**Six-axis arc welding robot arm with a hollow wrist**

**Who needs it, and why**
- Job shops that MIG-weld frames, brackets and tube assemblies in small batches.
- Torch cables outside the arm snag on fixtures and wear. The torch cable must run through the forearm and wrist.
- We deliver the arm with wire feeder and torch. The control cabinet is separate.

**Targets**
- Reach to the wrist centre: 1,820 mm
- Payload: 8 kg at the flange, torch included, with its centre of mass up to 100 mm ahead of the flange and 60 mm off its axis
- Speed: main axes at least 180°/s, wrist axes at least 380°/s
- Travel: base at least ±150°, tool flange at least ±300°, so that a seam round a tube needs no unwinding
- Wire tip returns within ±0.1 mm
- The front 500 mm of forearm, measured back from the wrist centre, passes a 250 mm square opening
- Mass with feeder and torch: 210 kg at most
- Welding: 280 A at 60% duty, 1.2 mm wire

**Constraints**
- IP54, in weld smoke, grinding dust and spatter
- Supply: 3 × 400 V, 2 kW mean
- Floor plate: four M16 on 280 × 255 mm; two 10 mm pins 272 mm apart, 108 mm ahead of centre
- Tool flange, for torch holders already in use: 50 mm clear bore, 64 mm spigot, eleven M4 and one 4 mm pin on a 57 mm circle
- Feeder: the standard four-roll unit, 4.2 kg

**Business**
- 600 a year
- Works cost: €16,000 at most, without cabinet

**Our shop and suppliers**
- Machining, gear cutting, sheet metal, welding, finishing and assembly in house. Regular suppliers for castings, forgings, extrusions, mouldings, heat treatment, electronics, cables and drives.

# The design

## What the stretched arm asks of each joint

1. **Link lengths.** The shoulder stands 150 mm out from the base axis, the link is 810 mm, and the wrist centre lies 836 mm ahead of the elbow axis and 200 mm above it. Reach is 150 + 810 + √(836² + 200²) = 1,820 mm.

2. **Static load.** I estimate 22 kg for the link arm with the reducer parts that turn with it, 22 kg for the elbow, and 17 kg for extension and wrist. With feeder and payload, A2 holds most when the link is level and the forearm tips down about 24°: 9.81 × (22×0.40 + 22×0.91 + 17×1.44 + 4.2×0.81 + 8×1.84) = 700 N m. A3 then holds about 210 N m. The payload's centre lies up to √(180² + 60²) = 190 mm from the wrist centre, so A5 needs 8 × 9.81 × 0.190 = 15 N m for it, and about 1 N m for the swing housing. A4, which also turns the lopsided wrist, needs about 20 N m. A6 needs 4.7 N m.

## Carrying the arm without a counterbalance

3. **One large drive, used twice.** A spring counterbalance would let A2 shrink, but it adds a mechanism in the dust. A two-stage cycloidal reducer of 121:1, rated 784 N m, holds the 700 N m directly, with cables and hoses still to be added. A1 takes the same unit. The elbow's smaller unit bears only 1,660 N m of tilting, and A1 sees more (see the check). Sharing motor, pinion and reducer also serves the cost aim.

4. **Drive figures.** Motor torque × ratio × efficiency, against the continuous torque I set:
   - A1, A2: 8 × 121 × 0.85 = 823 N m; set to 780
   - A3: 3.2 × 99 × 0.85 = 269 N m; set to 260
   - A4: 1.3 × 80 × 0.75 = 78 N m; held to the reducer's 48
   - A5: 0.48 × 80 × 0.70 = 27 N m; held to the reducer's 22
   - A6: 0.48 × 48 × 0.90 = 21 N m; set to 10

   A4 and A5 run their motors fastest: 430°/s × 80 / 6 = 5,733 rpm, below 6,000.

5. **Light above the shoulder, iron below it.** Link, elbow, extension and wrist are A356 castings. With the same 12 mm wall, the link's casting would weigh about 29 kg in iron instead of 11 kg. That would take A2 to about 760 N m and leave only about 20 N m of its setting for cables and hoses. Iron at half the wall would still be a third heavier. Base and column load no lifting joint, so they are ductile iron, which is stiff and damps well.

## Keeping a 50 mm way open through three moving axes

6. **Feeder behind the elbow.** On the base it would weigh nothing to A2, but the wire would be pushed across three more joints and through over a metre more hose. Behind the elbow, in line with A4, it costs 4.2 × 9.81 × 0.81 = 33 N m and leaves a torch cable of 1,028 mm.

7. **A4 round the cable.** The motor sits beside the axis and drives a strain wave unit of 55 mm bore by belt. A fixed tube, 53 mm outside and 50 mm inside, keeps the cable off the fast shaft with 1 mm to spare all round. A second bearing, 65 mm ahead of the reducer's own, shares the forearm's tilting moment.

8. **A5 and A6 motors in the wrist.** Three nested shafts from the elbow would keep the wrist light, but they must all fit round the cable and add gears. Two 0.75 kg motors in a hump above the cable cost A2 only about 20 N m. They lie crosswise, with both belts under one side cover. The wrist is then 209 mm wide and 200 mm high, inside the 250 mm opening.

9. **A6 by bevel gears.** A strain wave unit round the flange would remove backlash, but one with a 55 mm bore weighs 2.6 kg and is 128 mm across. The bevel pair and its crossed roller bearing weigh 0.45 kg, in a ring 102 mm across. The price is backlash: 0.04/27.2/4 + 0.02/40 = 0.00087 rad. The wire tip stands 154 mm off the axis, so that is 0.13 mm in all, or ±0.07 mm. Shims set the bevel mesh.

## Current, heat and aim at the torch

10. **Torch mount.** A rotary coupling lets the flange turn without twisting the cable. The neck seats metal to metal in a cone and a pin aims it, so it returns to its place in the torch body. Phenolic parts insulate the live socket, the torch body and the nozzle. The copper neck has 75 mm² at its threaded end: 280/75 = 3.7 A/mm². On the way to the contact tip, the tighter places are the 35 mm² cable braid, at 8 A/mm² while welding, and the tip holder, at 9 A/mm² in the 30 mm² left beside its gas holes.

## Cables that follow the joints

11. **Three kinds of loop.** Eleven cables roll in a U loop round the base post. Seven of them run on in a conduit outside the link, gripped at its middle, with 685 mm free for A2 and 790 mm for A3. Four wrist cables and an earth wire loop under a band round A4. A hollow shoulder would hide the conduit, but its reducers would need large bores.

12. **Dust and heat.** Gaskets, lip seals and split cable seals close the dry rooms. The base's loop room is open and drained, and a cast wall parts it from the junction box. The motors cool through their frames and the castings, so no fan draws dust in.

## Making 600 a year

- **Large housings:** sand-cast, then machined at the joints. Dies for pieces almost 1 m long would not pay at this volume, and milling from solid wastes most of the block. Walls need draft, and faces carry 3 mm of stock.
- **Round pieces:** turned, many from 6061 bar; C45, 42CrMo4 or stainless steel where threads or wear ask for it.
- **Pinions and A6's spur gears:** 16MnCr5, hobbed, case-hardened and ground.
- **Sheet covers, brackets and plates:** laser-cut, bent or rolled where needed, without press tools.
- **Insulators:** turned from phenolic laminate.
- **Bought:** motors, reducers, bevel set, belts, bearings, seals, connectors, rotary coupling and feeder.

## Assembly and service

1. Fit the A1 and A2 reducers to the column, and bolt it to the base from inside the post.
2. Fit motors, buffers and link arm.
3. Build the elbow on a bench, with the A4 drive and guide tube, and bolt it to the link.
4. Add the extension, thread the wrist cables, then fit the wrist with its swing housing already set.
5. Close the band; lay the conduit; connect the earths; fit covers and board.
6. Fill with oil, master each axis at its zero gauge, then fit torch and feeder.

Once feeder and torch cable are off, the guide tube draws out to the rear, so the A4 belt can be changed with the forearm in place. The wrist cables part behind a side window and stay when the wrist is changed.

## Check against the brief

- **Reach:** met, 1,820 mm.
- **Payload:** met for holding at A3 to A6, on estimated masses: A3 210 of 260 N m, A4 about 20 of 48, A5 16 of 22, A6 4.7 of 10. Not shown for A2: 700 of 780 N m leaves 80 for cables and hoses and for any error in the masses. All these must be weighed and A2's sum redone before release. Fast moves are to be tested.
- **Speed:** met by motor speed, at 210°/s for the slowest main axis (180 asked, to which A1 must drop for its new stops; see the open points) and 430°/s for the slowest wrist axis (380 asked). Heat in the A4 and A5 units is to be tested.
- **Travel:** met, base ±170° for ±150°, flange ±350° for ±300°. The base's figure holds for the present stops; those that halt A1 from full speed would take 24°, more than the 20° to spare, so its speed must drop to 180°/s, where they take 16° (see the open points).
- **Wire tip ±0.1 mm:** to be tested; A6 backlash alone takes ±0.07, and the other axes' share has yet to be worked out.
- **Opening:** met, 209 × 200 mm in 250 mm square.
- **Mass:** met by estimate, 182 of 210 kg.
- **280 A at 60%:** to be tested for heat. **1.2 mm wire:** met by the contact tip.
- **IP54 and 2 kW mean:** to be tested.
- **400 V supply, floor plate, flange pattern and feeder:** met: 400 V motors; four 18 mm holes on 280 × 255 mm and two 10 mm pin holes 272 mm apart, 108 mm ahead; 50 mm bore, 64 mm spigot, eleven M4 and a 4 mm pin on 57 mm; four rolls, 4.2 kg.
- **Cost:** not costed, so €16,000 isn't shown; bought parts, castings and our own hours must be added up. Shared drives, sand castings and laser-cut sheet serve it.

Weak spots, still open:
- A2's full peak upward at full stretch loads A1's bearing with 1,950 N m plus an estimated 1,700 N at the shoulder's 0.15 m, about 2,200 N m in all, against 2,150. The controller must limit that start: A2's peak, now set to 1,950 N m, has to come down to 2,150 − 1,700 × 0.15 = 1,895 N m.
- The conduit loops flex as on about 55 mm radius, an estimate, which is tight. The cable set is a wearing part; its bending life at that radius must be settled with the cable maker, or the loops made wider.
- The shoulder motors' 1.0 mm² cores leave no room for a higher current setting. If fast moves call for one, thicker cores come first.
- The torch has no breakaway. It needs a collision mount, unless the buyer, still to be asked, has one in his torch holders.

Open points:
- The end stops take a slow overrun only, and the cell's fence may not rely on them: the stretched arm at full speed holds about ½ × 110 × 3.84² = 810 J, and a buffer bears an estimated 10 to 15 J. That need is missed. Before release, A1, A2 and A3 must get stops that are proven to halt the loaded arm from full speed. The model doesn't have them yet. To be worked out are the absorbers, their stroke, and the lugs and castings that bear them. Held to A1's peak torque of 1,950 N m, the halt takes 810 / 1,950 = 0.42 rad, or 24°, even with the motor off, and A1 has only 20° beyond the ±150° that the brief asks for. So A1's top speed must drop: at 180°/s the halt takes ½ × 110 × 3.14² / 1,950 = 0.28 rad, or 16°.

design.py (build123d, millimetres) builds the pieces and their assembly, and ends with product, the parts list, where each made piece names the folder of its shop programs. Its other words: bodies: what moves as one, the first standing still; joins: how the copies of a body hold; joints: a tree, each at 0 in the pose drawn; stops: copies that meet at the end of a range; couples: gears, screws, belts and cables; springs: their two ends; cables: drawn only; order: each copy with the way it comes from, and how far; show: about six seconds of the product at work; stands: false if it is held, hung or bolted down; mounted: what a wall, door or bench holds; yearly: how many are made in a year; spec: the ratings, loads, sizes and flows of such a product; drives: what moves each axis; tools: tool points with their payload; harnesses: wires and cables with their ends, holds and runs, cut to length; tolerances: datums, sizes and fits that matter, by piece. Part 1 of 6:

FILE: design.py
"""Six-axis arc welding robot with a hollow wrist, 1820 mm reach, with wire feeder and MIG torch."""

import functools
import math
from bisect import bisect
from collections import namedtuple
from itertools import accumulate

from build123d import *


# In each link's frame x points forward, y to the robot's left and z up.
# Axis distances
SHOULDER_OUT, SHOULDER_UP, LINK, RISE, FOREARM, FLANGE = 150, 450, 810, 200, 836, 80
# Axis angles as it stands (A2 is -90 with the link upright, A3 is 90 with the forearm square to it), and their limits
POSE = {"A1": 0, "A2": -111, "A3": 107, "A4": 0, "A5": 20, "A6": 0}
LIMITS = {"A1": (-170, 170), "A2": (-185, 65), "A3": (-120, 180), "A4": (-165, 165), "A5": (-115, 140), "A6": (-350, 350)}

# Foundry and machine shop
DRAFT, STOCK, LEAD_IN = 1.3, 3, 0.5
EDGE_BREAK = 0.25  # on cut edges that a hand or a cable meets, where the piece is too large to tumble
PILOT_PLAY = 0.04  # comes off a spigot's diameter
PITCH = {3: 0.5, 4: 0.7, 5: 0.8, 6: 1, 8: 1.25, 10: 1.5}
CLEAR = {3: 3.4, 4: 4.5, 5: 5.5, 6: 6.6, 8: 9, 10: 11}
CAP_HEAD = {3: (5.5, 2.5), 4: (7, 3), 5: (8.5, 4), 6: (10, 5), 8: (13, 6), 10: (16, 8)}  # ISO 4762: head, key
BUTTON_HEAD = {3: (5.7, 2), 4: (7.6, 2.5), 5: (9.5, 3), 6: (10.5, 4)}  # ISO 7380: head, key
Key = namedtuple("Key", "wide high long in_shaft in_hub")
KEYS = {8: Key(8, 7, 18, 4, 3.3), 6: Key(6, 6, 18, 3.5, 2.8), 5: Key(5, 5, 12, 3, 2.3), 3: Key(3, 3, 8, 1.8, 1.4), 2: Key(2, 2, 8, 1.2, 1)}  # DIN 6885 A

# Two-stage cycloidal reducers
Cycloid = namedtuple("Cycloid", "flange case output front seat back length case_circle case_screw out_circle out_screw pin_circle pin throw pinion planet journal eccentric")
BIG_GEAR = Cycloid(189, 160, 132, 14, 38, 58, 70, 174, 8, 100, 10, 140, 6, 1.3, 21, 63, 16, 30)  # A1 and A2
SMALL_GEAR = Cycloid(159, 132, 108, 14, 34, 47, 57, 145, 6, 80, 8, 116, 5, 1.1, 20, 49, 13, 24)  # A3
RING_PINS, CASE_SCREWS, CRANKS = 40, 16, (0, 120, 240)
OUT_ANGLES = [crank + 60 + step for crank in CRANKS for step in (-33, -11, 11, 33)]
OUT_PILOT, HUB_FLOOR = 3, 16  # depth of an output's pilot, and the wall that its screws clamp

# Servo motors: flange square, pilot, bolt circle, screw, flange thickness, length, shaft and its length, key and the level of its middle
Servo = namedtuple("Servo", "square pilot circle screw flange length shaft reach key key_at")
BIG_MOTOR = Servo(100, 95, 115, 8, 12, 180, 24, 45, KEYS[8], 19)  # A1 and A2
ELBOW_MOTOR = Servo(80, 70, 90, 6, 8, 145, 19, 35, KEYS[6], 19)
ROLL_MOTOR = Servo(60, 50, 70, 5, 7, 120, 14, 30, KEYS[5], 17)  # A4
WRIST_MOTOR = Servo(40, 30, 46, 4, 5, 112, 8, 30, KEYS[2], 17)  # A5 and A6
PILOT_HIGH, O_RING, O_RING_GAP = 3, 2, 1.55  # each O-ring is squeezed by 22%
PILOT_SEAT = PILOT_HIGH + O_RING_GAP

# Base
FOOT, FOOT_THICK, FOOT_HOLES, FOOT_HOLE = (335, 310), 22, (280, 255), 18
DRUM_R, DRUM_TOP, COVER_SHEET = 154, 272, 2  # the A1 cable loop bears on the cover
RIM_TOP, COVER_DROP = 96, 47  # unscrewed, the cover drops over the rim and passes under the column's stop lug
A1_OUTPUT = 239
BOX_BACK, BOX_HALF, BOX_TOP, BOARD_FLOOR = -310, 98, 148, 100  # junction box
BOARD, BOARD_X, BOARD_HOLES, STANDOFF = (72, 140), -253, (62, 130), 8
A1_STOP_R, A1_STOP_Z, STOP_RIB_TOP = 186, 250, 263
BOX_WALL_R, CABLE_SEAL_AT, CABLE_SEAL, CABLE_SEAL_LONG = 151, (-152, -56, 55), 40, 30  # the wall between the box and the loop room
DRAIN_AT, DRAIN_THREAD = (165, 0, 11), (14, 1.5)  # where A1's oil is let out

# Rotating column
PLATE_R, PLATE_LOW, PLATE_TOP, MOTOR_WALL = 160, 280, 300, 19
A2_OUTPUT, MOTOR_SPAN = -62, 142  # the link's face; from a big reducer's output to its motor's face
A1_SEAT, A1_MOTOR = A1_OUTPUT + BIG_GEAR.seat, A1_OUTPUT + MOTOR_SPAN
A2_SEAT, A2_MOTOR = A2_OUTPUT + BIG_GEAR.seat, A2_OUTPUT + MOTOR_SPAN

# Link arm: along the link, outer and inner side, front and back, fullness
LINK_ROWS = [(-85, -126, -64, -85, 85, 5.5), (15, -134, -64, -85, 85, 5.5), (110, -150, -74, -73, 73, 5.5), (230, -162, -92, -63, 63, 5.5), (390, -169, -105, -57, 57, 5.5),
             (540, -167, -108, -54, 54, 5.5), (660, -160, -101, -55, 55, 5.5), (740, -152, -86, -62, 62, 5.5), (800, -134, -74, -68, 68, 5.5), (878, -120, -73, -68, 68, 5.5)]
LINK_CLAMPS = [(175, -158), (675, -159)]
CHANNEL_ENDS, CHANNEL_HALF, CHANNEL_FLOOR, CHANNEL_WALL = (240, 605), 28, -156, 11  # the trough along its outer side
LINK_WALL, A3_OUTPUT, A3_STOP_R, LUG_HALF = 12, -70, 100, 10

# Elbow housing and A4
A3_SEAT, A3_MOTOR = A3_OUTPUT + SMALL_GEAR.seat, 75
NECK_RIGHT, NECK_LEFT, NECK_BACK, NECK_FRONT, NECK_TOP = -26, 72, -64, 105, 145
CHIN_AT, CHIN_SLOPE, CHIN_COVER, CHIN_HOLES = (83, 23, -14), 25, (90, 92), (76, 78)  # the slanted face that the inspection cover closes
A4_CENTRES, A4_MOTOR_Y, A4_LEDGE, A4_BELT = 101.5, 24, 72, 94  # belt 400-5M
A4_MOTOR_Z = RISE - math.sqrt(A4_CENTRES**2 - A4_MOTOR_Y**2)
BAND_R, BAND_FROM, BAND_TO, BAND_SHEET, BAND_SEAM, BAND_SCREW, BAND_LUG = 88, 118, 258, 1.5, 38, 52, 14
A4_SEAT, BELT_FLOOR, GUIDE_SEAT, HOSE_BORE, WIRE_R, WIRE_WAY = 130, 78, 71, 50, 76, 20
BELL_BACK, BELL_BLEND, GUIDE_WELL = 51, 8, 84  # the bell's deep back carries the forearm's moment into the neck, and the guide flange lies in a well in it
EXTENSION_FROM, EXTENSION_TO, WAIST_R, WINDOW_X, WINDOW_Y, WINDOW = 260, 444, 58, 348, -56, 48
WINDOW_FACE, WINDOW_WALL = 68, 5.5  # the face under the window's plug, and the wall that stays behind it
HUB_CIRCLE, ROOT_CIRCLE, ROOT_PILOT, ROOT_PLAY = 78, 152, 130, 0.2  # this spigot and its pilot are both milled round

# Strain wave units: flange, body, length, flange from and to, screws, output, bore, hollow shaft with its overhang and key, ratio
Wave = namedtuple("Wave", "flange body length flange_from flange_to circle screw output out_circle out_screw spigot bore shaft overhang key key_at ratio")
ROLL_GEAR = Wave(128, 108, 66, 52, 62, 116, 4, 96, HUB_CIRCLE, 5, 66, 55, 61, 38, KEYS[2], 92, 50)
BEND_GEAR = Wave(80, 64, 36, 26, 34, 72, 3, 54, 44, 4, 28, 16, 25, 11, KEYS[2], 42, 80)

# Wrist, from the wrist centre. The side outline wraps these circles (x, z, radius; negative is hollow).
NOSE_R = 54
WRIST_SIDE = [(0, 0, NOSE_R), (-275, -190, 302), (-326, 47, 62), (-367, -3, 21), (-305, 22, 48), (-205, -48, -54)]
WRIST_LEFT, NOSE_FACE, DECK, SEAM, COVER_FACE = 80, -59, -84, -96, -121
WRIST_WALL, COVER_WALL, COVER_GASKET, TUNNEL_R = 5, 3.5, 1, 26
ROOT = EXTENSION_TO - FOREARM
COVER_SCREWS = [(-36, 51), (-195, 87), (-372, 64), (-368, -8), (-203, 19), (-46, -30)]
SERVICE_AT, SERVICE_COVER, SERVICE_WINDOW = (-304, 83, 48), (96, 72), (76, 52)  # the way to both motors' plugs
WRIST_EARTH = (-328, 62, 56)  # behind that window
INDEX_MARK, PRY_NOTCHES = 225, (28, -28)  # two marks line up at A5's zero
BELT_RAY, A5_CENTRES, A6_CENTRES, A5_BELT, A6_BELT = 14.5, 222.5, 304.2, -100.5, -110.5  # belts 565-5M and 750-5M
A5_OUTPUT, GEAR_PLATE, SWING_INNER, GEAR_FLOOR = -58, 3, -26, -48
RING_R, RING_BACK, RING_FRONT, A6_BEARING = 51, 28, 77, 53
SPUR_MODULE, SPUR_PINION, SPUR_WHEEL, BEVEL_PINION, BEVEL_WHEEL = 0.8, 17, 68, 20, 80  # bevels of module 1
COUNTER = SPUR_MODULE * (SPUR_PINION + SPUR_WHEEL) / 2
TOOL_FACE, TOOL_CIRCLE = 64, 57

# Torch, from the wrist centre
ADAPTER_D, ADAPTER_END, TORCH_CIRCLE, TORCH_END = 96, 122, 84, 258
NECK_D, INSULATION, CONDUCTOR, NECK_BORE = 18, 15, 14, 9  # diameters of the steel jacket, the tape and the copper tube
NECK_START, NECK_KNEE, NECK_R, NECK_BEND, NECK_RUN = 186, 273, 90, 45, 70
NECK_END = Pos(NECK_KNEE, 0, -NECK_R) * Rot(0, NECK_BEND, 0) * Pos(NECK_RUN, 0, NECK_R) * Plane.YZ.location

# Fittings
Clamp = namedtuple("Clamp", "bore outside high")
CLAMP_LONG, GUIDE_HIGH = 30, 48
CLAMPS = {"Conduit clamp": Clamp(33.5, 42, 28), "Conduit tee": Clamp(33.5, 40, 53), "Bundle clamp": Clamp(28.1, 36, 30), "Lead clamp": Clamp(21, 30, 66)}
BUFFER_D, BUFFER_HIGH, WASHER = 20, 10, 1.6
EARTH_THREAD, EARTH_SCREW, EARTH_PAD = 5, 9, 24  # each ring lug has a screw of its own, on a face that is left bare
SQUEEZED = 0.85  # share of its thickness that a flat gasket keeps

# Zero gauges: at these angles the feeler pin on one link can be pressed into a notch in the next
MASTERING = {"A1": 20, "A2": -110, "A3": 110, "A4": 0, "A5": 0, "A6": 0}
GAUGE_THREAD, GAUGE_REACH, NOTCH_DEEP = (8, 1), 12, 1.7  # the reach is from a gauge's seat to the notched face
A1_NOTCH_R, A1_NOTCH_AT, A1_NOTCH_Z, A2_NOTCH_R, A2_NOTCH_Y, A3_NOTCH_Y = 150, 262, 278.5, 112, -59, -40
A4_NOTCH_R, A4_NOTCH_X, A5_NOTCH_R, A5_NOTCH_Y = 54.5, 220, 40, -70


# ---------------------------------------------------------------- sketches and bodies that many pieces share

UP = (Align.CENTER, Align.CENTER, Align.MIN)
DOWN = (Align.CENTER, Align.CENTER, Align.MAX)
SIDES = {"+Z": Plane.XY, "-Z": Plane((0, 0, 0), (1, 0, 0), (0, 0, -1)), "-Y": Plane.XZ, "+Y": Plane((0, 0, 0), (1, 0, 0), (0, 1, 0)),
         "+X": Plane.YZ, "-X": Plane((0, 0, 0), (0, 1, 0), (-1, 0, 0)), "chin": Plane(Rot(0, CHIN_SLOPE, 0) * Plane.YZ.location)}


def facing(side, at=(0, 0, 0)):
    """The plane through a point whose normal looks to that side."""
    return Plane(tuple(at), SIDES[side].x_dir, SIDES[side].z_dir)


def polar(r, angle):
    return r * math.cos(math.radians(angle)), r * math.sin(math.radians(angle))


def spaced(count, start=0):
    return [start + 360 * k / count for k in range(count)]


def spots(side, at, points):
    return [tuple(facing(side, at).from_local_coords((u, v, 0))) for u, v in points]


def on_circle(d, angles):
    return [polar(d / 2, a) for a in angles]


def corners(w, h):
    return [(-w / 2, -h / 2), (w / 2, -h / 2), (w / 2, h / 2), (-w / 2, h / 2)]


def outline(points):
    """A polygon; a third number rounds that corner."""
    if sum(a[0] * b[1] - a[1] * b[0] for a, b in zip(points, [*points[1:], points[0]])) < 0:
        points = points[::-1]
    with BuildSketch() as sketch:
        Polygon(*[p[:2] for p in points], align=None)
        for x, y, radius in (p for p in points if len(p) > 2):
            fillet(sketch.vertices().sort_by_distance((x, y, 0))[0], radius)
    return sketch.sketch


def block(x0, x1, y0, y1, radius):
    return outline([(x0, y0, radius), (x1, y0, radius), (x1, y1, radius), (x0, y1, radius)])


def wrap_points(circles, inset=0):
    """Where a band that runs anticlockwise round circles (x, y, radius) meets, passes and leaves each."""
    normals = [math.degrees(math.atan2(b[1] - a[1], b[0] - a[0]) - math.acos((a[2] - b[2]) / math.dist(a[:2], b[:2]))) for a, b in zip(circles, [*circles[1:], circles[0]])]
    arcs = []
    for (x, y, r), meets, leaves in zip(circles, [normals[-1], *normals], normals):
        sweep = (leaves - meets) % 360 - 360 * (r < 0)
        arcs.append([(x + u, y + v) for u, v in (polar(r - inset, meets + sweep * share) for share in (0, 0.5, 1))])
    return arcs


def wrapped(circles, inset=0):
    arcs = wrap_points(circles, inset)
    with BuildSketch() as sketch:
        with BuildLine():
            for arc, following in zip(arcs, [*arcs[1:], arcs[0]]):
                ThreePointArc(*arc)
                Line(arc[2], following[0])
        make_face()
    return sketch.sketch


def turned(profile, plane=Plane.XY, arc=360):
    """A profile (radius, level) revolved about the plane's normal."""
    with BuildPart() as part:
        revolve(Plane(plane.origin, plane.x_dir, -plane.y_dir) * outline(profile), Axis(plane.origin, plane.z_dir), arc)
    return part.part


def tube_profile(bore, outside, start, end):
    return [(bore / 2, start), (outside / 2, start), (outside / 2, end), (bore / 2, end)]


def drafted(sketch, plane, ahead, behind=0, edge=0, angle=DRAFT):
    """A sketch drawn out of the parting plane to one side or both, with its far edges rounded."""
    if ahead and behind:
        return drafted(sketch, plane, ahead, 0, edge, angle) + drafted(sketch, plane, 0, behind, edge, angle)
    way = plane.z_dir if ahead else -plane.z_dir
    with BuildPart() as part:
        extrude(plane * sketch, ahead or behind, dir=way)
        draft([f for f in part.faces() if abs(f.normal_at().dot(way)) < 1e-6], Plane(plane.origin, z_dir=way), angle)
        if edge:
            fillet(part.faces().sort_by(Axis(plane.origin, way))[-1].edges(), edge)
    return part.part


def section(x, y0, y1, z0, z1, n, mid, slope, side):
    """The outline across X at x: y0 to y1 wide at height mid, z0 to z1 high. n: 2 an ellipse, 3 full, 6 nearly square; (above, below) if they differ. Both halves lean in from mid by slope, the draft."""
    y, half, edges = (y0 + y1) / 2, (y1 - y0) / 2, []
    for high, power in zip((z1 - mid, z0 - mid), n if isinstance(n, tuple) else (n, n)):
        if abs(high) < 1e-6:
            edges.append(Edge.make_line((x, y1, mid), (x, y0, mid)))
            continue
        lean = min(slope * abs(high), 0.6 * half)
        turns = [k * math.pi / 400 for k in range(401)]
        rise = [abs(math.sin(t)) ** (2 / power) if 0 < k < 400 else 0 for k, t in enumerate(turns)]
        fine = [Vector(x, y + (half - lean * r) * math.copysign(abs(math.cos(t)) ** (2 / power), math.cos(t)), mid + high * r) for t, r in zip(turns, rise)]
        run = [0, *accumulate((b - a).length for a, b in zip(fine, fine[1:]))]
        spots = [(bisect(run, s := run[-1] * k / 12) - 1, s) for k in range(1, 12)]
        points = [fine[0], *(fine[i] + (fine[i + 1] - fine[i]) * ((s - run[i]) / (run[i + 1] - run[i])) for i, s in spots), fine[-1]]
        ways = [Vector(0, -lean, way * high).normalized() * (run[-1] / 12) for way in (1, -1)]
        edges.append(Edge.make_spline(points, ways, parameters=list(range(13)), scale=False))
    return Wire([edges[side < 0], Edge.make_line((x, y0, mid), (x, y1, mid))] if side else edges)


def rounded(s, depth, how):
    """Rows that close the end s over depth: a "dome", a barrel about "y" or "z" (which narrows at its tip, for draft), or "flat" with an edge of that radius."""
    x, y0, y1, z0, z1, n, mid = s
    y, out = (y0 + y1) / 2, []
    for f in (0.12, 0.2, 0.3, 0.4, 0.5, 0.6, 0.7, 0.8, 0.87, 0.93, 0.97, 0.99, 1):
        fy, fz = {"dome": (f, f), "y": (1, f), "z": (f, 1 - (1 - f) ** 4 * 1.3), "flat": (1, 1)}[how]
        edge = abs(depth) * (1 - f) * (how == "flat")
        out.append((x + depth * (1 - math.sqrt(1 - f * f)), y + (y0 - y) * fy + edge, y + (y1 - y) * fy - edge, mid + (z0 - mid) * fz + edge, mid + (z1 - mid) * fz - edge, n, mid))
    return out


def even(rows):
    """Rows at even steps, on curves that pass through the given ones and never overshoot them: a loft through uneven sections bulges."""
    flat = [(*r[:5], *(r[5] if isinstance(r[5], tuple) else (r[5], r[5])), r[6]) for r in rows]
    steps = [math.hypot(b[0] - a[0], max(abs(v - u) for u, v in zip(a[1:5], b[1:5]))) for a, b in zip(flat, flat[1:])]
    rates = [[(v - u) / h for u, v in zip(a, b)] for a, b, h in zip(flat, flat[1:], steps)]
    slopes = [rates[0], *([2 * p * q / (p + q) if p * q > 0 else 0 for p, q in zip(a, b)] for a, b in zip(rates, rates[1:])), rates[-1]]
    out, count = [], min(max(round(sum(steps) / 15), 20), 40)
    for i in range(count):
        s, k = i * sum(steps) / (count - 1), 0
        while k < len(steps) - 1 and s > steps[k]:
            s, k = s - steps[k], k + 1
        t, h = s / steps[k], steps[k]
        r = [(1 + 2 * t) * (1 - t) ** 2 * a + t * (1 - t) ** 2 * h * p + t * t * (3 - 2 * t) * b + t * t * (t - 1) * h * q for a, b, p, q in zip(flat[k], flat[k + 1], slopes[k], slopes[k + 1])]
        out.append((*r[:5], (r[5], r[6]), r[7]))
    return out


def laid(rows, wall, start, end, past):
    rows = [(*r[:5], r[5] if len(r) > 5 else 2.5, r[6] if len(r) > 6 else (r[3] + r[4]) / 2) for r in rows]
    if wall:
        slope = lambda k, i: (rows[min(k + 1, len(rows) - 1)][i] - rows[max(k - 1, 0)][i]) / (rows[min(k + 1, len(rows) - 1)][0] - rows[max(k - 1, 0)][0])
        rows = [(r[0], *(r[i] + wall * math.hypot(1, slope(k, i)) * (1 if i % 2 else -1) for i in range(1, 5)), *r[5:]) for k, r in enumerate(rows)]
    for way, how in ((1, start), (-1, end)):
        first, rest = (rows[0], rows[1:]) if way > 0 else (rows[-1], rows[-2::-1])
        first = (first[0] + way * (wall if how else -past * bool(wall)), *first[1:])
        rows = ((rounded(first, way * max(how[0] - wall, 1), how[1]) if how else [first]) + rest)[::way]
    return even(rows)


def body(rows, wall=0.0, start=None, end=None, side=0, past=1.0, draft=1.5, at=Plane.XY):
    """A smooth solid along X through rows (x, y0, y1, z0, z1, n, mid); n and mid may be left off; mid = z0 (a flat bottom) is for solid bodies with square or dome ends only.
    start, end: (depth, "dome", "y", "z" or "flat") closes that end inside the first or last x, round or with an edge radius, and the next row lies further in than depth; None cuts it square and leaves it open.
    With wall: the room inside, which runs past an open end. side: 1 or -1 gives only what lies above or below mid; a room then reaches 1 past it, so that a half shell is the one less the other. at: where X, Y and Z lie."""
    rows = [(*r[:6], r[6] - side * bool(wall)) for r in laid(rows, wall, start, end, past)]
    near = [(rows[max(k - 1, 0)], rows[min(k + 1, len(rows) - 1)]) for k in range(len(rows))]
    steep = [min(math.hypot(1, max(abs(b[1] - a[1]), abs(b[2] - a[2])) / (b[0] - a[0])), 4) for a, b in near]
    return Solid.make_loft([at * section(*r, math.tan(math.radians(draft)) * s, side) for r, s in zip(rows, steep)])


# ---------------------------------------------------------------- castings: outer form and cored room, with stock on the faces to be cut


@functools.cache
def base_form():
    floor = Plane.XY.offset(-STOCK)
    with BuildPart() as base:
        add(drafted(block(-FOOT[0] / 2, FOOT[0] / 2, -FOOT[1] / 2, FOOT[1] / 2, 24), floor, FOOT_THICK + STOCK, edge=4))
        add(turned([(0, 10), (95, 10), (95, 20), (84, 26, 8), (79, A1_OUTPUT + OUT_PILOT + STOCK), (0, A1_OUTPUT + OUT_PILOT + STOCK)]))  # post
        add(turned([(141.2, 10), (153.3, 10), (151.5, RIM_TOP, 3), (143, RIM_TOP, 3)]))  # rim behind the cover
        add(turned([(138, 12), (154.5, 12), (149, A1_NOTCH_Z + 2, 2), (143.2, A1_NOTCH_Z + 2, 2)], Plane.XY.rotated((0, 0, 96)), 168))  # rear half of the drum
        for side in (1, -1):  # pillars that the cover is screwed to
            add(drafted(block(-44, -1, side * 137, side * (DRUM_R + 6.8), 7), floor, DRUM_TOP + 1, angle=1.1))
        add(drafted(block(138.5, DRUM_R + STOCK + 1, -8.5, 8.5, 4), Plane.XY.offset(10), RIM_TOP - 8, edge=1))
        add(drafted(block(BOX_BACK - 5.5, -110, -BOX_HALF - 3, BOX_HALF + 3, 9), floor, BOX_TOP + 2 * STOCK) - turned([(0, -10), (144, -10), (147.5, 160), (0, 160)]))
        add(drafted(block(-200, -144, -12, 12, 6), Plane.XY.offset(BOX_TOP - 5), STOP_RIB_TOP - BOX_TOP + 5, edge=3))  # A1 stop rib
        fillet(base.edges(Select.NEW), 4)
        add(turned([(0, -12), (7.5, -12), (6, 1.8), (0, 1.8)], facing("+Z", (*polar(A1_NOTCH_R, A1_NOTCH_AT), A1_NOTCH_Z))))  # boss of the A1 zero notch
    return base.part


@functools.cache
def base_room():
    """The hollow post; the junction box below with the resolver box over it, walled off from the loop room."""
    with BuildPart() as room:
        storeys = outline([(-299, 24, 4), (-100, 24), (-100, 140), (-210, 140), (-210, 175), (-296, 175), (-296, BOARD_FLOOR - 4, 4),
                           (-208, BOARD_FLOOR - 4, 3), (-208, BOARD_FLOOR - 13, 3), (-299, BOARD_FLOOR - 13, 4)])
        extrude(Plane.XZ * storeys, BOX_HALF - 14, both=True)
        extrude(Plane.XY.offset(24) * block(-290, -170, 6 - BOX_HALF, BOX_HALF - 6, 8), BOARD_FLOOR - 13 - 24)  # room for the service loop
        Cylinder(BOX_WALL_R, BOX_TOP, align=UP, mode=Mode.SUBTRACT)
        add(turned(tube_profile(CABLE_SEAL - 2 * STOCK, CABLE_SEAL + 10, 0, 40), facing("+X", CABLE_SEAL_AT)), mode=Mode.SUBTRACT)  # boss of the cable seal, cored down to the wall
        extrude(facing("+X", (BOX_BACK - 30, 0, 0)) * block(-78, 78, 28, 82, 8), 50)
        with Locations(*spots("+Z", (BOARD_X, 0, BOARD_FLOOR - 6), corners(*BOARD_HOLES))):
            Cone(8, 7, 8, align=UP, mode=Mode.SUBTRACT)
        add(turned([(0, -30), (71, -30), (65, A1_OUTPUT - HUB_FLOOR - 2, 4), (37, A1_OUTPUT - HUB_FLOOR - 2), (36, 275), (0, 275)]))
    return room.part


SHOULDER = facing("+Y", (SHOULDER_OUT, 0, SHOULDER_UP))


@functools.cache
def column_form():
    fall = 180 * math.tan(math.radians(1.1))
    with BuildPart() as pedestal:
        add(drafted(outline([(58, 290), (134, 290), (134, 345, 14), (205, 382), (150, 450), (58, 420)]), Plane.XZ, 21, 60))
        fillet(pedestal.faces().sort_by(Axis.Y)[0].edges().filter_by(Axis.Z).sort_by(Axis.X)[-1], 18)  # the conduit sweeps round this edge
    with BuildPart() as column:
        extrude(Plane.XY.offset(PLATE_LOW - 5) * wrapped([(0, 0, PLATE_R), (115, 0, 90), (105, 95, 75)]), 30)
        lens = outline([(0, PLATE_LOW), (180, PLATE_LOW + fall), (180, PLATE_TOP - fall), (0, PLATE_TOP), (-180, PLATE_TOP - fall), (-180, PLATE_LOW + fall)])
        extrude(Plane.YZ * lens, 250, both=True, mode=Mode.INTERSECT)
        with Locations((170, -130, PLATE_LOW)):  # room for the link at the end of its travel
            Cylinder(55, 60, mode=Mode.SUBTRACT)
        add(turned([(0, A1_SEAT - STOCK), (98, A1_SEAT - STOCK), (98, 318, 20), (74, 372, 20), (74, A1_MOTOR + 2), (0, A1_MOTOR + 5.5)]))  # A1 gear housing
        add(pedestal.part)
        add(turned([(0, A2_SEAT - STOCK), (94.6, A2_SEAT - STOCK), (95.2, 0), (95, 10, 3), (89, 12, 3), (86, A2_MOTOR + STOCK, 9), (0, A2_MOTOR + STOCK)], SHOULDER))  # A2 gear housing
        add(drafted(block(180, 191, 288, 343, 4), Plane.XZ, 52, 52, edge=2))  # guard in front of the conduit
        add(drafted(block(A1_STOP_R - 15, A1_STOP_R + 15, A1_STOP_Z - 15, 292, 8), Plane.XZ, LUG_HALF + 2, LUG_HALF + 2, edge=2))  # A1 stop lug
        add(drafted(block(-40, -10, 288, 356, 6), Plane.XZ, 132, edge=2))  # rib under the rear A2 buffer
        fillet(column.edges(Select.NEW), 4)
        add(drafted(block(101, 131, 280.5, 305.5, 3), Plane.XZ, 122, edge=2, angle=1.1))  # rib behind the front A2 buffer
        add(drafted(Rot(0, 0, MASTERING["A2"]) * wrapped([(90, 0, 12), (A2_NOTCH_R, 0, 11)]), SHOULDER, 4, -A2_NOTCH_Y - 4))  # lug of the A2 zero gauge
    return column.part


@functools.cache
def column_room():
    """The two oil chambers."""
    with BuildPart() as room:
        add(turned([(0, 240), (77, 240), (77, 303), (85, 311), (85, 322, 8), (65, A1_MOTOR - MOTOR_WALL, 4), (30, A1_MOTOR - MOTOR_WALL), (30, 410), (0, 410)]))
        add(turned([(0, -60), (77, -60), (77, 16), (75, A2_MOTOR - MOTOR_WALL, 6), (30, A2_MOTOR - MOTOR_WALL), (30, 115), (0, 115)], SHOULDER))
    return room.part


@functools.cache
def link_form():
    with BuildPart() as link:
        add(body(LINK_ROWS, start=(85, "y"), end=(68, "y")))
        for x, face, radius in ((0, A2_OUTPUT, 79), (LINK, A3_OUTPUT, 63)):  # hubs
            add(turned(tube_profile(0, 2 * radius, face - 28, face + OUT_PILOT + STOCK), facing("+Y", (x, 0, 0))))
        lug = outline([(LINK - A3_STOP_R + along, y, 8) for along, y in ((-34, -112), (14, -112), (14, A3_NOTCH_Y + 2.5), (-16, A3_NOTCH_Y + 2.5))])
        add(drafted(lug, Plane.XY, LUG_HALF + 2, LUG_HALF + 2, edge=2))  # A3 stop lug
        fillet(link.edges(Select.NEW), 6)
        for x, y in LINK_CLAMPS:  # pads under the conduit's clamps
            add(turned([(0, -14), (24, -14), (16, 2.5), (0, 2.5)], facing("-Y", (x, y, 0))))
        add(turned([(0, -21), (13, -21), (8, 2), (0, 2)], facing("+Y", (A2_NOTCH_R, A2_NOTCH_Y, 0))))  # boss of the A2 zero notch
    return link.part


def screw_pockets():
    """Open to the outside, over both reducers' screws."""
    outside = facing("+Y", (0, -190, 0))
    return [drafted(wrapped([(x, 0, r), (x + tail, 0, narrow)]), outside, 190 + ledge, edge=4) + drafted(Pos(x, 0) * Face(Wire.make_circle(r - 0.6)), outside, 190 + face - HUB_FLOOR - 2, edge=4)
            for x, r, tail, narrow, ledge, face in ((0, 63.6, 78, 37, -90, A2_OUTPUT), (LINK, 52.6, -66, 30, -104, A3_OUTPUT))]


def link_channel(wall=0):
    return drafted(wrapped([(x, 0, CHANNEL_HALF + wall) for x in CHANNEL_ENDS]), facing("+Y", (0, -190, 0)), 190 + CHANNEL_FLOOR + wall, edge=7 + wall)


@functools.cache
def link_room():
    with BuildPart() as room:
        add(body([(92, -147, -73, -75, 75, 5.5), *LINK_ROWS[3:7], (728, -153, -88, -60, 60, 5.5)], LINK_WALL))
        add(link_channel(CHANNEL_WALL), mode=Mode.SUBTRACT)
        add([*screw_pockets(), link_channel()])
    return room.part


ELBOW_SIDE = [(NECK_FRONT + STOCK, 170), (NECK_FRONT + STOCK, 34, 6), (61, -67, 10), (NECK_BACK - STOCK, -67, 66), (NECK_BACK - STOCK, NECK_TOP + STOCK, 12), (44, NECK_TOP + STOCK, 12), (66, 170, 10)]
ROLL_AXIS = facing("+X", (0, 0, RISE))


@functools.cache
def elbow_form():
    with BuildPart() as elbow:
        add(drafted(outline(ELBOW_SIDE), Plane.XZ, -NECK_RIGHT, NECK_LEFT, edge=4, angle=1.1))
        add(turned([(0, A3_SEAT - STOCK), (79.6, A3_SEAT - STOCK), (80.4, 0), (80.3, 3, 2), (62, 16), (0, 16)], facing("+Y")))  # A3 gear housing
        fillet(elbow.edges(Select.NEW), 4)
        add(drafted(block(-44, 44, -44, 44, 10), facing("+Y", (0, 60, 0)), A3_MOTOR + STOCK - 60))  # motor pad
        add(turned([(0, BELL_BACK - 2), (60, BELL_BACK, 10), (BAND_R, 95, 8), (BAND_R, A4_SEAT), (0, A4_SEAT)], ROLL_AXIS))  # A4 bell
        fillet(elbow.edges(Select.NEW), BELL_BLEND)
        split(bisect_by=ROLL_AXIS.offset(NECK_FRONT + STOCK + 1), keep=Keep.BOTTOM)
        add(drafted(block(84, 104, 140, 160, 9), Plane.XZ, 84, edge=2))  # knob behind the band
        fillet(elbow.edges(Select.NEW), 4)
        add(drafted(outline([(*polar(r, a), 3) for r, a in ((84, 15), (108, 13.5), (114, 30), (112, 46.5), (84, 45))]), facing("-Y", (0, 0, 0)), 63, edge=1))  # A3 stop
        add(drafted(Rot(0, 0, MASTERING["A3"] - 180) * wrapped([(76, 0, 13), (A3_STOP_R, 0, 10)]), Plane.XZ, -A3_NOTCH_Y - 3, 3))  # ear of the A3 zero gauge
    return elbow.part


@functools.cache
def elbow_room():
    """The dry room with the A4 motor's bay, its windows, the belt room and the guide flange's well."""
    with BuildPart() as room:
        extrude(facing("-Y", (0, 61, 0)) * outline([(62, 130, 4), (62, 38, 4), (91, 38, 4), (48, -54, 6), (-54, -54, 53), (-54, 130, 5)]), 64)
        add(turned(tube_profile(0, 58, -10, 70), facing("+Y")), mode=Mode.SUBTRACT)  # oil tube round the A3 pinion
        extrude(facing("+X", (-95, A4_MOTOR_Y, A4_MOTOR_Z)) * block(-33, 33, -33, 33, 8), 235)
        extrude(facing("chin", CHIN_AT).offset(-24) * block(-24, 30, -32, 32, 8), 55)
        add(turned([(0, 20), (GUIDE_WELL / 2, 20), (GUIDE_WELL / 2, GUIDE_SEAT - STOCK, 2), (23, GUIDE_SEAT - STOCK), (23, BELT_FLOOR + 3), (43, BELT_FLOOR + 3), (43, 140), (0, 140)], ROLL_AXIS))
        add(turned([(0, -70), (60, -70), (60, -14, 3), (21, -14), (21, 105), (0, 105)], facing("+Y")))  # oil chamber
    return room.part


@functools.cache
def extension_form():
    with BuildPart() as spool:
        add(turned([(0, EXTENSION_FROM - STOCK), (BAND_R, EXTENSION_FROM - STOCK), (BAND_R, 272, 3), (83, 275, 3), (78, 298, 30), (WAIST_R, 322, 25), (WAIST_R, 405, 25), (68, 428, 5),
                    (BAND_R, 430, 3), (BAND_R, EXTENSION_TO + 5), (0, EXTENSION_TO + 5)], Plane.YZ))
        add(turned([(0, -20), (36, -20), (30, 4), (0, 4)], facing("-Y", (WINDOW_X, WINDOW_Y, 0))))  # window boss
    return spool.part


@functools.cache
def extension_room():
    with BuildPart() as room:
        add(turned([(0, 225), (27, 225), (27, 274), (76, 274, 3), (72, 296, 24), (WAIST_R - 6, 320, 28), (WAIST_R - 6, 405, 30), (57, 425), (57, 485), (0, 485)], Plane.YZ))
        pad = [(0, -WINDOW_WALL), (WINDOW_FACE / 2 + 3, -WINDOW_WALL, 4), (WINDOW_FACE / 2 + 15, 13), (0, 13)]
        add(turned(pad, facing("-Y", (WINDOW_X, WINDOW_Y - 2, 0))), mode=Mode.SUBTRACT)  # pad behind the window's face, where that cuts into the flare
    return room.part


def wrist_plan(inset=0):
    """The wrist from above: full width at the root, one-sided at the nose."""
    points = [(-420, -150), (80, -150), (80, NOSE_FACE + 2 - inset), (-80 - inset * 0.4, NOSE_FACE + 2 - inset, 45 + inset), (-225 - inset * 0.4, WRIST_LEFT - inset, 70 - inset), (-420, WRIST_LEFT - inset)]
    with BuildPart() as plan:
        extrude(outline(points), 150, both=True)
    return plan.part


def tunnel(radius):
    with BuildPart() as way:
        extrude(facing("+X", (ROOT + 33 - 2 * (radius - TUNNEL_R), 0, 0)) * wrapped([(0, 0, radius), (0, -70, radius + 5)]), 300)
    return way.part


@functools.cache
def wrist_form():
    with BuildPart() as root:
        add(drafted(outline([(-380, -37, 12), (-258, -37, 25), (-208, 22, 12), (-380, 22, 12)]), facing("-Y", (0, 20, 0)), 0, 46, edge=9))  # cheek on the open side
        add(turned([(0, ROOT - STOCK), (BAND_R, ROOT - STOCK), (BAND_R, ROOT + 18, 6), (40, ROOT + 32, 40), (0, ROOT + 32)], Plane.YZ))  # root disc
        fillet(root.edges(Select.NEW), 4)
    with BuildPart() as wrist:
        add(drafted(wrapped(WRIST_SIDE), facing("-Y", (0, SEAM - STOCK, 0)), 0, 190))
        add(wrist_plan(), mode=Mode.INTERSECT)
        fillet([e for e in wrist.edges() if e.bounding_box().min.Y > SEAM], 12)
        add(root.part)
        add(drafted(outline([(*p, 6) for p in corners(*SERVICE_COVER)]), facing("+Y", SERVICE_AT).offset(-7), 9))  # pad of the service cover
        add(drafted(block(NOSE_R - 8, NOSE_R + 3, -8, 8, 3), facing("-Y", (0, SEAM - STOCK, 0)), 0, NOSE_FACE - SEAM - 6))  # rib of the A5 zero gauge
        add(tunnel(TUNNEL_R), mode=Mode.SUBTRACT)  # way of the torch cable
        add(turned(tube_profile(0, HOSE_BORE - 4, ROOT - 10, ROOT + 40), Plane.YZ), mode=Mode.SUBTRACT)
    return wrist.part


def on_ray(distance, across=0):
    """A point (x, z) on the line from the wrist centre through both wrist motors."""
    (x, z), (u, v) = polar(distance, 180 - BELT_RAY), polar(across, 90 - BELT_RAY)
    return x + u, z + v


def screw_bosses(level, length):
    """Bosses for the cover's screws, each tied to the nearest wall."""
    rim = wrapped(WRIST_SIDE).wire()
    with BuildPart() as bosses:
        for x, z in COVER_SCREWS:
            wall = rim.closest_points(Vertex(x, z, 0))[0]
            extrude(facing("-Y", (0, level, 0)) * wrapped([(x, z, 6), (wall.X, wall.Y, 7)]), length)
    return bosses.part


@functools.cache
def wrist_room():
    """Belt room over the deck, motor room behind it."""
    with BuildPart() as room:
        add(drafted(wrapped(WRIST_SIDE, WRIST_WALL + 0.6), facing("-Y", (0, DECK + 8, 0)), 0, 170))
        add(wrist_plan(WRIST_WALL), mode=Mode.INTERSECT)
        fillet([e for e in room.edges() if e.bounding_box().min.Y > DECK + 9], 8)
        extrude(block(ROOT + 38, -92, -150, 150, 5), 150, both=True, mode=Mode.INTERSECT)
        add(tunnel(TUNNEL_R + WRIST_WALL), mode=Mode.SUBTRACT)
        extrude(facing("-Y", WRIST_EARTH).offset(-2) * wrapped([(0, 0, 7), (-30, 0, 9)]), 13, mode=Mode.SUBTRACT)  # lug of the earth screw
        add(drafted(wrapped(WRIST_SIDE, WRIST_WALL - 0.5), facing("-Y", (0, SEAM - 25, 0)), 0, DECK - SEAM + 23, edge=2))
        add(screw_bosses(SEAM - 4, -19), mode=Mode.SUBTRACT)
        for centres in (A5_CENTRES, A6_CENTRES):  # motor windows
            x, z = on_ray(centres)
            extrude(facing("-Y", (x, DECK + 10, z)) * (Rot(0, 0, -BELT_RAY) * block(-24, 24, -22, 22, 5)), 16)
        add(turned(tube_profile(0, BEND_GEAR.body - 6, 30, 100), Plane.XZ))
    return room.part


@functools.cache
def cover_form():
    with BuildPart() as cover:
        add(drafted(wrapped(WRIST_SIDE), facing("-Y", (0, SEAM + 2, 0)), SEAM + 2 - COVER_FACE, edge=11, angle=3))
        add(drafted(Rot(0, 0, -12) * block(-60, 60, -14, 14, 5), facing("-Y", (-56, COVER_FACE - 0.5, 14)), 0, 1, angle=30), mode=Mode.SUBTRACT)  # sunk panel
    return cover.part


@functools.cache
def cover_room():
    rim = wrapped(WRIST_SIDE).wire()
    with BuildPart() as room:
        add(drafted(wrapped(WRIST_SIDE, COVER_WALL + 0.5), facing("-Y", (0, SEAM + 3, 0)), SEAM + 3 - COVER_FACE - COVER_WALL, edge=7, angle=3))
        for x, z in COVER_SCREWS:
            wall = rim.closest_points(Vertex(x, z, 0))[0]
            add(drafted(wrapped([(x, z, 8), (wall.X, wall.Y, 9)]), facing("-Y", (0, COVER_FACE, 0)), 0, 30, angle=3), mode=Mode.SUBTRACT)
    return room.part


SWING_SIDE = [(0, 0, 42), (COUNTER, 0, 35)]
SWING_GAUGE = (48.5, -14, 50)


@functools.cache
def swing_form():
    with BuildPart() as swing:
        extrude(facing("-Y", (0, SWING_INNER, 0)) * wrapped(SWING_SIDE), SWING_INNER - A5_OUTPUT - GEAR_PLATE + 2)
        fillet(swing.faces().sort_by(Axis.Y)[-1].edges(), 9)
        extrude(Plane.YZ * outline([(SWING_INNER - 0.2, 0), (SWING_INNER - 1.5, 50), (-70, 50), (-70, -50), (SWING_INNER - 1.5, -50)]), 80, both=True, mode=Mode.INTERSECT)  # draft
        add(turned([(0, RING_BACK - 3), (RING_R, RING_BACK + 2, 15), (RING_R, RING_FRONT + 2), (0, RING_FRONT + 2)], Plane.YZ))
        add(turned([(0, -14), (10, -14), (8, 2), (0, 2)], facing("+Z", SWING_GAUGE)))
    return swing.part


@functools.cache
def swing_room():
    return turned([(0, 0), (22, 0), (22, 44), (39, 44), (39, 105), (0, 105)], Plane.YZ)


# ---------------------------------------------------------------- machined features; "side" is where the tool comes from

Seat = namedtuple("Seat", "note side at d depth cored fit island lead cone", defaults=(0, False, 0, LEAD_IN, 90))  # a round face or bore with its floor at "at"; a fit has a lead-in at its mouth
Flat = namedtuple("Flat", "note side at size depth radius turn", defaults=(0, 0))  # a rectangle with its floor at "at"; without a radius it is open all round
Holes = namedtuple("Holes", "note side at points d depth kind through pitch point", defaults=("drill", False, 0, 140))  # mouths level with "at"; drill, tap, ream or flat
Undercut = namedtuple("Undercut", "note side at d width past")  # a groove or back face that begins at "at", reached past a bore or rim of that diameter
ArcSlot = namedtuple("ArcSlot", "note side at radius angles width depth")
Notch = namedtuple("Notch", "note side at length turn stopped", defaults=(False,))  # a V of 90 degrees in the face at "at"; a stopped one ends in the cutter's cone


def slot(note, side, start, end, width, depth, radius):
    """A straight slot whose floor runs between two points."""
    run = facing(side, start).to_local_coords(Vector(end))
    return Flat(note, side, tuple((Vector(start) + end) / 2), (run.length + width, width), depth, radius, math.degrees(math.atan2(run.Y, run.X)))


def ramp(radial, cone):
    """The length of a lead-in."""
    return radial / math.tan(math.radians(cone / 2))


def hole_profile(hole):
    """Half section of a hole. A thread is drawn at its major diameter, and its drill goes three pitches deeper."""
    r = hole.d / 2
    if hole.through or hole.kind == "flat":
        return tube_profile(0, hole.d, -hole.depth, 0)
    pitch = hole.pitch or PITCH.get(hole.d)
    core, more = {"tap": (r - (pitch or 0) / 2, 3 * (pitch or 0)), "ream": (r - 0.1, 1), "drill": (r, 0)}[hole.kind]
    step = [(core, -hole.depth), (core, -hole.depth - more)] if more else []
    return [(0, 0), (r, 0), (r, -hole.depth), *step, (0, -hole.depth - more - core / math.tan(math.radians(hole.point / 2)))]


def machine(cuts):
    """Takes the features out of the part that is being built."""
    for cut in cuts:
        plane = facing(cut.side, cut.at)
        if isinstance(cut, Seat):
            r = cut.d / 2
            mouth = [(r, cut.depth - ramp(cut.lead, cut.cone)), (r + cut.lead, cut.depth)] if cut.fit and cut.lead else [(r, cut.depth)]
            add(turned([(cut.island / 2, 0), (r, 0), *mouth, (cut.island / 2, cut.depth)], plane), mode=Mode.SUBTRACT)
        elif isinstance(cut, Flat):
            shape = outline([(*p, cut.radius) if cut.radius else p for p in corners(*cut.size)])
            extrude(plane * (Rot(0, 0, cut.turn) * shape), cut.depth, dir=plane.z_dir, mode=Mode.SUBTRACT)
        elif isinstance(cut, Holes):
            hole = turned(hole_profile(cut))
            add([facing(cut.side, p) * hole for p in spots(cut.side, cut.at, cut.points)], mode=Mode.SUBTRACT)
        elif isinstance(cut, Undercut):
            add(turned(tube_profile(*((0, cut.d) if cut.d > cut.past else (cut.d, cut.past + 2)), -cut.width, 0), plane), mode=Mode.SUBTRACT)
        elif isinstance(cut, Notch):
            vee = Plane.YZ * outline([(0, -NOTCH_DEEP), (2 * NOTCH_DEEP, NOTCH_DEEP), (-2 * NOTCH_DEEP, NOTCH_DEEP)])
            extrude(plane * (Rot(0, 0, cut.turn) * vee), cut.length / 2, both=True, mode=Mode.SUBTRACT)
            if cut.stopped:
                with Locations(plane * Pos(*polar(cut.length / 2, cut.turn), -NOTCH_DEEP)):
                    Cone(0, 2 * NOTCH_DEEP, 2 * NOTCH_DEEP, align=UP, mode=Mode.SUBTRACT)
        else:
            with BuildSketch() as way:
                with BuildLine(mode=Mode.PRIVATE):
                    arc = CenterArc((0, 0), cut.radius, cut.angles[0], cut.angles[1] - cut.angles[0])
                SlotArc(arc, cut.width)
            extrude(plane * way.sketch, cut.depth, dir=plane.z_dir, mode=Mode.SUBTRACT)


ONE = [(0, 0)]


def below(side, at, depth):
    return tuple(facing(side, at).offset(-depth).origin)


def case_holes(gear):
    return on_circle(gear.case_circle, spaced(CASE_SCREWS, 180 / CASE_SCREWS))


def motor_holes(motor):
    return on_circle(motor.circle, spaced(4, 45))


def case_seat(axis, gear, side, at, cored):
    depth = gear.back - gear.seat + 2
    return [Seat(f"{axis} reducer face", side, at, gear.flange + 9 if axis == "A1" else gear.flange + 4, 7, cored),
            Seat(f"{axis} reducer bore", side, below(side, at, depth), gear.case, depth, cored, True, lead=1.2, cone=60),  # its long lead-in eases the O-ring in
            Holes(f"{axis} case screws", side, at, case_holes(gear), gear.case_screw, 2 * gear.case_screw + 2, "tap")]


def output_seat(axis, gear, side, at, cored=0):
    return [Seat(f"{axis} output rim", side, below(side, at, -OUT_PILOT), gear.output + 32, 6, cored),
            Seat(f"{axis} output pilot", side, at, gear.output, OUT_PILOT, cored, True),
            Holes(f"{axis} output screws", side, at, on_circle(gear.out_circle, OUT_ANGLES), CLEAR[gear.out_screw], HUB_FLOOR + 3, through=True)]


def motor_seat(axis, motor, side, at, cored, thread, through=False, lead=LEAD_IN):
    """The motor's pilot squeezes an O-ring onto the seat's floor. Threads over an oil chamber are blind."""
    return [Seat(f"{axis} motor pilot", side, below(side, at, PILOT_SEAT), motor.pilot, PILOT_SEAT, cored, True, lead=lead),
            Holes(f"{axis} motor screws", side, at, motor_holes(motor), motor.screw, thread, "tap", through)]


def tapped_pad(note, side, at, pad, high, thread, depth, through=False, pitch=0):
    return [Seat(f"{note} pad", side, at, pad, high), Holes(f"{note} thread", side, at, ONE, thread, depth, "tap", through, pitch)]


def lug_flanks(side, at, along, depth):
    """Both flanks of a stop lug, which lies along the side's first axis."""
    return [Flat("stop lug flank", side, p, (along, 18), depth, 8.5) for p in spots(side, at, [(0, LUG_HALF + 9), (0, -LUG_HALF - 9)])]


# Zero gauges: the piece that carries each, side, place. Oil ports are M10 x 1 to DIN 3852.
GAUGES = {"A1": ("Rotating column", "+Z", (*polar(A1_NOTCH_R, A1_NOTCH_AT - MASTERING["A1"]), A1_NOTCH_Z + GAUGE_REACH)),
          "A2": ("Rotating column", "+Y", *spots("+Y", (SHOULDER_OUT, A2_NOTCH_Y + GAUGE_REACH, SHOULDER_UP), [polar(A2_NOTCH_R, MASTERING["A2"])])),
          "A3": ("Elbow housing", "+Y", *spots("+Y", (0, A3_NOTCH_Y + GAUGE_REACH, 0), [polar(A3_STOP_R, 180 - MASTERING["A3"])])),
          "A4": ("Bearing cup", "+X", (A4_NOTCH_R + GAUGE_REACH, 0, A4_NOTCH_X)),
          "A5": ("Wrist body", "+X", (A5_NOTCH_R + GAUGE_REACH, A5_NOTCH_Y, 0)),
          "A6": ("Swing housing", "+Z", SWING_GAUGE)}
A1_PORTS, A2_PORTS, A3_PORTS = [(0, 59), (0, -59)], [(0, 63), (0, -63)], [(-70, -15, 27), (-70, -15, -27)]


def gauge_seat(axis, high=5, pad=14):
    return tapped_pad(f"{axis} zero gauge", *GAUGES[axis][1:], pad, high, GAUGE_THREAD[0], GAUGE_REACH + 0.5, True, GAUGE_THREAD[1])


def gauge_ledge(axis, turn, back, high, radius):
    """The seat of a gauge on a lug, which is milled down from "back" behind the gauge to its tip."""
    _, side, at = GAUGES[axis]
    return [Flat(f"{axis} zero gauge ledge", side, *spots(side, at, [polar(13 - back, turn)]), (26, 24 + 2 * radius), high, radius, turn), gauge_seat(axis)[1]]

LOOP_LOW_R, LOOP_LOW_AT, LOOP_R, LOOP_AT = 112, 245, 118, 232  # where both ends of the A1 cable loop are clamped
SOLE_X, BASE_COVER_X, BASE_COVER_Z, FRONT_PAD = -74, -20, (RIM_TOP - 12, 250), DRUM_R - 0.2
PANEL_AT, PANEL, PANEL_SHEET, PANEL_HOLES = (BOX_BACK, 0, 55), (190, 82), 4, [(u, v) for u in (-89, 0, 89) for v in (-35, 35)]
LID_AT, LID, LID_HOLES = (-255, 0, BOX_TOP), (106, 194), corners(64, 182)
BASE_FIXTURE, COLUMN_FIXTURE = [(x, way * y) for x, y in ((-108, 136), (152, 90)) for way in (1, -1)], [(18, 140), (18, -140), (-100, 108), (-100, -108)]  # holes that hold the castings on the machine
BASE_FIXTURE_CUTS = [Holes("fixture holes", "-Z", (0, 0, -STOCK), BASE_FIXTURE, 16, 10, point=118), Holes("fixture holes", "-Z", (0, 0, -STOCK), BASE_FIXTURE, 7, FOOT_THICK + STOCK, through=True)]
BASE_JIG_CUTS = [Holes("board standoffs", "+Z", (BOARD_X, 0, BOARD_FLOOR), corners(*BOARD_HOLES), 3, 7, "tap", point=118),
                 *[Holes("cover screw", side, (BASE_COVER_X, y, z), ONE, 6, 17, "tap", True) for side, y in (("+Y", DRUM_R), ("-Y", -DRUM_R)) for z in BASE_COVER_Z]]
A1_NOTCH = (*polar(A1_NOTCH_R, A1_NOTCH_AT), A1_NOTCH_Z)
BASE_CUTS = [
    Flat("sole", "-Z", (SOLE_X, 0, 0), (500, 340), STOCK),
    Holes("hold-down bolts M16", "-Z", (0, 0, 0), corners(*FOOT_HOLES), FOOT_HOLE, FOOT_THICK, through=True),
    Holes("locating pins", "-Z", (0, 0, 0), [(108, 136), (108, -136)], 10, FOOT_THICK, "ream", True),
    Holes("loop clamp", "-Z", (*polar(LOOP_LOW_R, LOOP_LOW_AT), 0), ONE, 6, FOOT_THICK, "tap", True),
    *output_seat("A1", BIG_GEAR, "+Z", (0, 0, A1_OUTPUT), 70),
    Seat("post bore", "+Z", (0, 0, A1_OUTPUT - HUB_FLOOR - 3), 78, HUB_FLOOR + 3, 70),
    Undercut("screw face in the post", "+Z", (0, 0, A1_OUTPUT - HUB_FLOOR), 119, 4, 78),
    ArcSlot("rim of the drum", "+Z", (0, 0, A1_NOTCH_Z - 2.5), 146, (94, 253), 21, 5),
    Seat("face of the zero notch", "+Z", A1_NOTCH, 32, 3),
    Notch("A1 zero notch", "+Z", A1_NOTCH, 20, A1_NOTCH_AT),
    Flat("lid face", "+Z", (-265, 0, BOX_TOP), (128, 224), 5, 10.5),
    Holes("lid screws", "+Z", LID_AT, LID_HOLES, 5, 10, "tap"),
    *[Seat("board boss", "+Z", p, 18, 4) for p in spots("+Z", (BOARD_X, 0, BOARD_FLOOR), corners(*BOARD_HOLES))],
    Flat("connector face", "-X", (BOX_BACK, 0, 75), (220, 170), 7),
    Holes("connector plate screws", "-X", PANEL_AT, PANEL_HOLES, 5, 11, "tap"),
    Holes("cable seal", "-X", CABLE_SEAL_AT, ONE, CABLE_SEAL, 38, "flat"),
    *[cut for y in (DRUM_R + 11, -DRUM_R - 11) for cut in (Flat("foot of a cover pillar", "-Z", (-23, y, 56), (72, 22), 60, 10.5), Flat("cover pillar", "+X", (-46, y, 163), (22, 244), 46, 10.5))],
    Flat("front cover pad", "+X", (FRONT_PAD, 0, 63), (38, 81), 5, 10.5),
    Holes("front cover screw", "+X", (FRONT_PAD, 0, BASE_COVER_Z[0]), ONE, 6, 9, "tap"),
    Holes("drain of the loop room", "+X", (FRONT_PAD, 0, FOOT_THICK + 3.5), ONE, 5, 20, through=True),
    *tapped_pad("A1 oil drain", "+X", DRAIN_AT, 20, 3, DRAIN_THREAD[0], 13, pitch=DRAIN_THREAD[1]),
    Holes("way of the drain hose", "+X", DRAIN_AT, ONE, 9, 97, through=True),
]


def make_base_frame():
    with BuildPart() as base:
        add(base_form())
        add(base_room(), mode=Mode.SUBTRACT)
        machine([*BASE_FIXTURE_CUTS, *BASE_CUTS, *BASE_JIG_CUTS])
    return base.part


UNDER_CLAMP, TOP_CLAMP_Z = (*polar(LOOP_R, LOOP_AT), 284), 296
TOP_CLAMPS = [(-52, 118, 24), (96, -85, 240)]  # x, y and the heading of the conduit
COLUMN_EARTHS = [(-4, 146, TOP_CLAMP_Z - 0.5), (-84, 122, TOP_CLAMP_Z)]
REAR_BUFFER, FRONT_BUFFER = (-25, -116, 352), (126, -110, 293)
COLUMN_CUTS = [
    *case_seat("A1", BIG_GEAR, "-Z", (0, 0, A1_SEAT), 152),
    *tapped_pad("loop clamp", "-Z", UNDER_CLAMP, 39, 12, 6, 16, True),
    Holes("fixture holes", "-Z", (0, 0, PLATE_LOW), COLUMN_FIXTURE, 7, PLATE_TOP - PLATE_LOW, through=True),
    *lug_flanks("-Z", (A1_STOP_R, 0, A1_STOP_Z + 14), 52, 30),
    Holes("A1 buffers", "-Y", (A1_STOP_R, -LUG_HALF, A1_STOP_Z), ONE, 6, 2 * LUG_HALF, "tap", True),
    ArcSlot("way of the arm harness", "-Z", (0, 0, PLATE_TOP + 1), 124, (158, 203), 46, 22),
    Flat("A1 motor face", "+Z", (-14, 0, A1_MOTOR), (132, 160), 6, 10.5),
    *motor_seat("A1", BIG_MOTOR, "+Z", (0, 0, A1_MOTOR), 58, 10, lead=0),  # the A2 housing bars a chamfer mill: the lead-in is on the motor
    Holes("A1 oil ports", "+Z", (0, 0, A1_MOTOR), A1_PORTS, 10, MOTOR_WALL + 2, "tap", True, 1),
    Holes("clamp pads", "+Z", (0, 0, TOP_CLAMP_Z + 10), [p[:2] for p in TOP_CLAMPS], 38, 10, "flat"),
    Holes("clamp threads", "-Z", (0, 0, PLATE_LOW), [(x, -y) for x, y, _ in TOP_CLAMPS], 6, TOP_CLAMP_Z + 10 - PLATE_LOW, "tap", True),
    *[cut for at in COLUMN_EARTHS for cut in tapped_pad("earth screw", "+Z", at, EARTH_PAD, 4, EARTH_THREAD, 14, True)],
    *tapped_pad("rear A2 buffer", "+Z", REAR_BUFFER, 36, 5, 6, 10),
    *gauge_seat("A1", 9, 32),  # wide enough for the mastering probe's clamp
    Flat("room for the A2 reducer under the gauge's lug", "-Y", *spots("+Y", (SHOULDER_OUT, A2_SEAT - 6, SHOULDER_UP), [polar(86, MASTERING["A2"])]), (22, 48), 26, 10.5, -MASTERING["A2"]),
    *case_seat("A2", BIG_GEAR, "-Y", (SHOULDER_OUT, A2_SEAT, SHOULDER_UP), 152),
    Seat("A2 motor face", "+Y", (SHOULDER_OUT, A2_MOTOR, SHOULDER_UP), 178, 6, 58),
    *motor_seat("A2", BIG_MOTOR, "+Y", (SHOULDER_OUT, A2_MOTOR, SHOULDER_UP), 58, 10),
    Holes("A2 oil ports", "+Y", (SHOULDER_OUT, A2_MOTOR, SHOULDER_UP), A2_PORTS, 10, MOTOR_WALL + 1, "tap", True, 1),
    *gauge_ledge("A2", MASTERING["A2"], 8, 52, 8.5),
    *tapped_pad("front A2 buffer", "+X", FRONT_BUFFER, 28, 16, 6, 10),
]


def make_rotating_column():
    with BuildPart() as column:
        add(column_form())
        add(column_room(), mode=Mode.SUBTRACT)
        machine(COLUMN_CUTS)
    return column.part


A3_BUFFER_Y, LINK_MOUNTS = -52, [(x, y, z) for x, y in ((660, -158), (712, -153)) for z in (30, -30)]
LINK_TEE, LINK_EARTH = (420, CHANNEL_FLOOR + 2, 0), (325, CHANNEL_FLOOR + 2, 0)
LINK_CUTS = [
    *output_seat("A2", BIG_GEAR, "+Y", (0, A2_OUTPUT, 0)),
    *output_seat("A3", SMALL_GEAR, "+Y", (LINK, A3_OUTPUT, 0)),
    *lug_flanks("+Y", (LINK - A3_STOP_R, A3_BUFFER_Y - 14, 0), 52, 30),
    *[cut for axis, at, d in (("A2", (A2_NOTCH_R, A2_NOTCH_Y, 0), 24), ("A3", (LINK - A3_STOP_R, A3_NOTCH_Y, 0), 40))
      for cut in (Seat(f"face of the {axis} zero notch", "+Y", at, d, 4), Notch(f"{axis} zero notch", "+Y", at, d, 0))],
    Seat("A2 screw face", "-Y", (0, A2_OUTPUT - HUB_FLOOR, 0), 119, 8),
    Seat("A3 screw face", "-Y", (LINK, A3_OUTPUT - HUB_FLOOR, 0), 97, 8),
    *[cut for x, y in LINK_CLAMPS for cut in tapped_pad("conduit clamp", "-Y", (x, y, 0), 44, 4, 6, 16, True)],
    *[cut for at in LINK_MOUNTS for cut in tapped_pad("accessory mount", "-Y", at, 14, 4, 6, 14, True)],
    slot("pad of the conduit tee and the earth screw", "-Y", LINK_EARTH, LINK_TEE, 36, 3, 8.5),
    Holes("conduit tee", "-Y", LINK_TEE, ONE, 6, CHANNEL_WALL, "tap", True),
    Holes("earth screw", "-Y", LINK_EARTH, ONE, EARTH_THREAD, CHANNEL_WALL, "tap", True),
    Holes("A3 buffers", "+Z", (LINK - A3_STOP_R, A3_BUFFER_Y, LUG_HALF), ONE, 6, 2 * LUG_HALF, "tap", True),
]


def make_link_arm():
    with BuildPart() as link:
        add(link_form())
        add(link_room(), mode=Mode.SUBTRACT)
        machine(LINK_CUTS)
    return link.part


BELL_BORE, GUIDE_HOLES = 92, on_circle(68, spaced(3, 90))
BELL_HOLES = [*on_circle(126, (15, 75, 105, 135, 165, 195, 225)), polar(60.5, 345)]  # the last stands inward, clear of the harness
A4_MOTOR_AT, A4_PLATE, A4_PLATE_HOLES = (A4_LEDGE, A4_MOTOR_Y, A4_MOTOR_Z), (66, 100), corners(44, 82)[:3]
FRONT_COVER_HOLES = [(-19, 44), (66, 44), (66, 122), (-19, 104)]
REAR_AT, REAR_COVER, REAR_HOLES = (NECK_BACK, A4_MOTOR_Y, A4_MOTOR_Z), (88, 74), corners(78, 52)
FEEDER_PAD, FEEDER_PAD_HOLES = (-10, 20, NECK_TOP), corners(70, 56)
COUPLER_PAD, COUPLER_PAD_HOLES = (-34, NECK_LEFT - 2, 104), [(0, -16), (0, 16)]
ELBOW_EARTH, ELBOW_EARTHS = (38, NECK_LEFT - 2, 114), [(-6, v) for v in (30, 10, -10)]
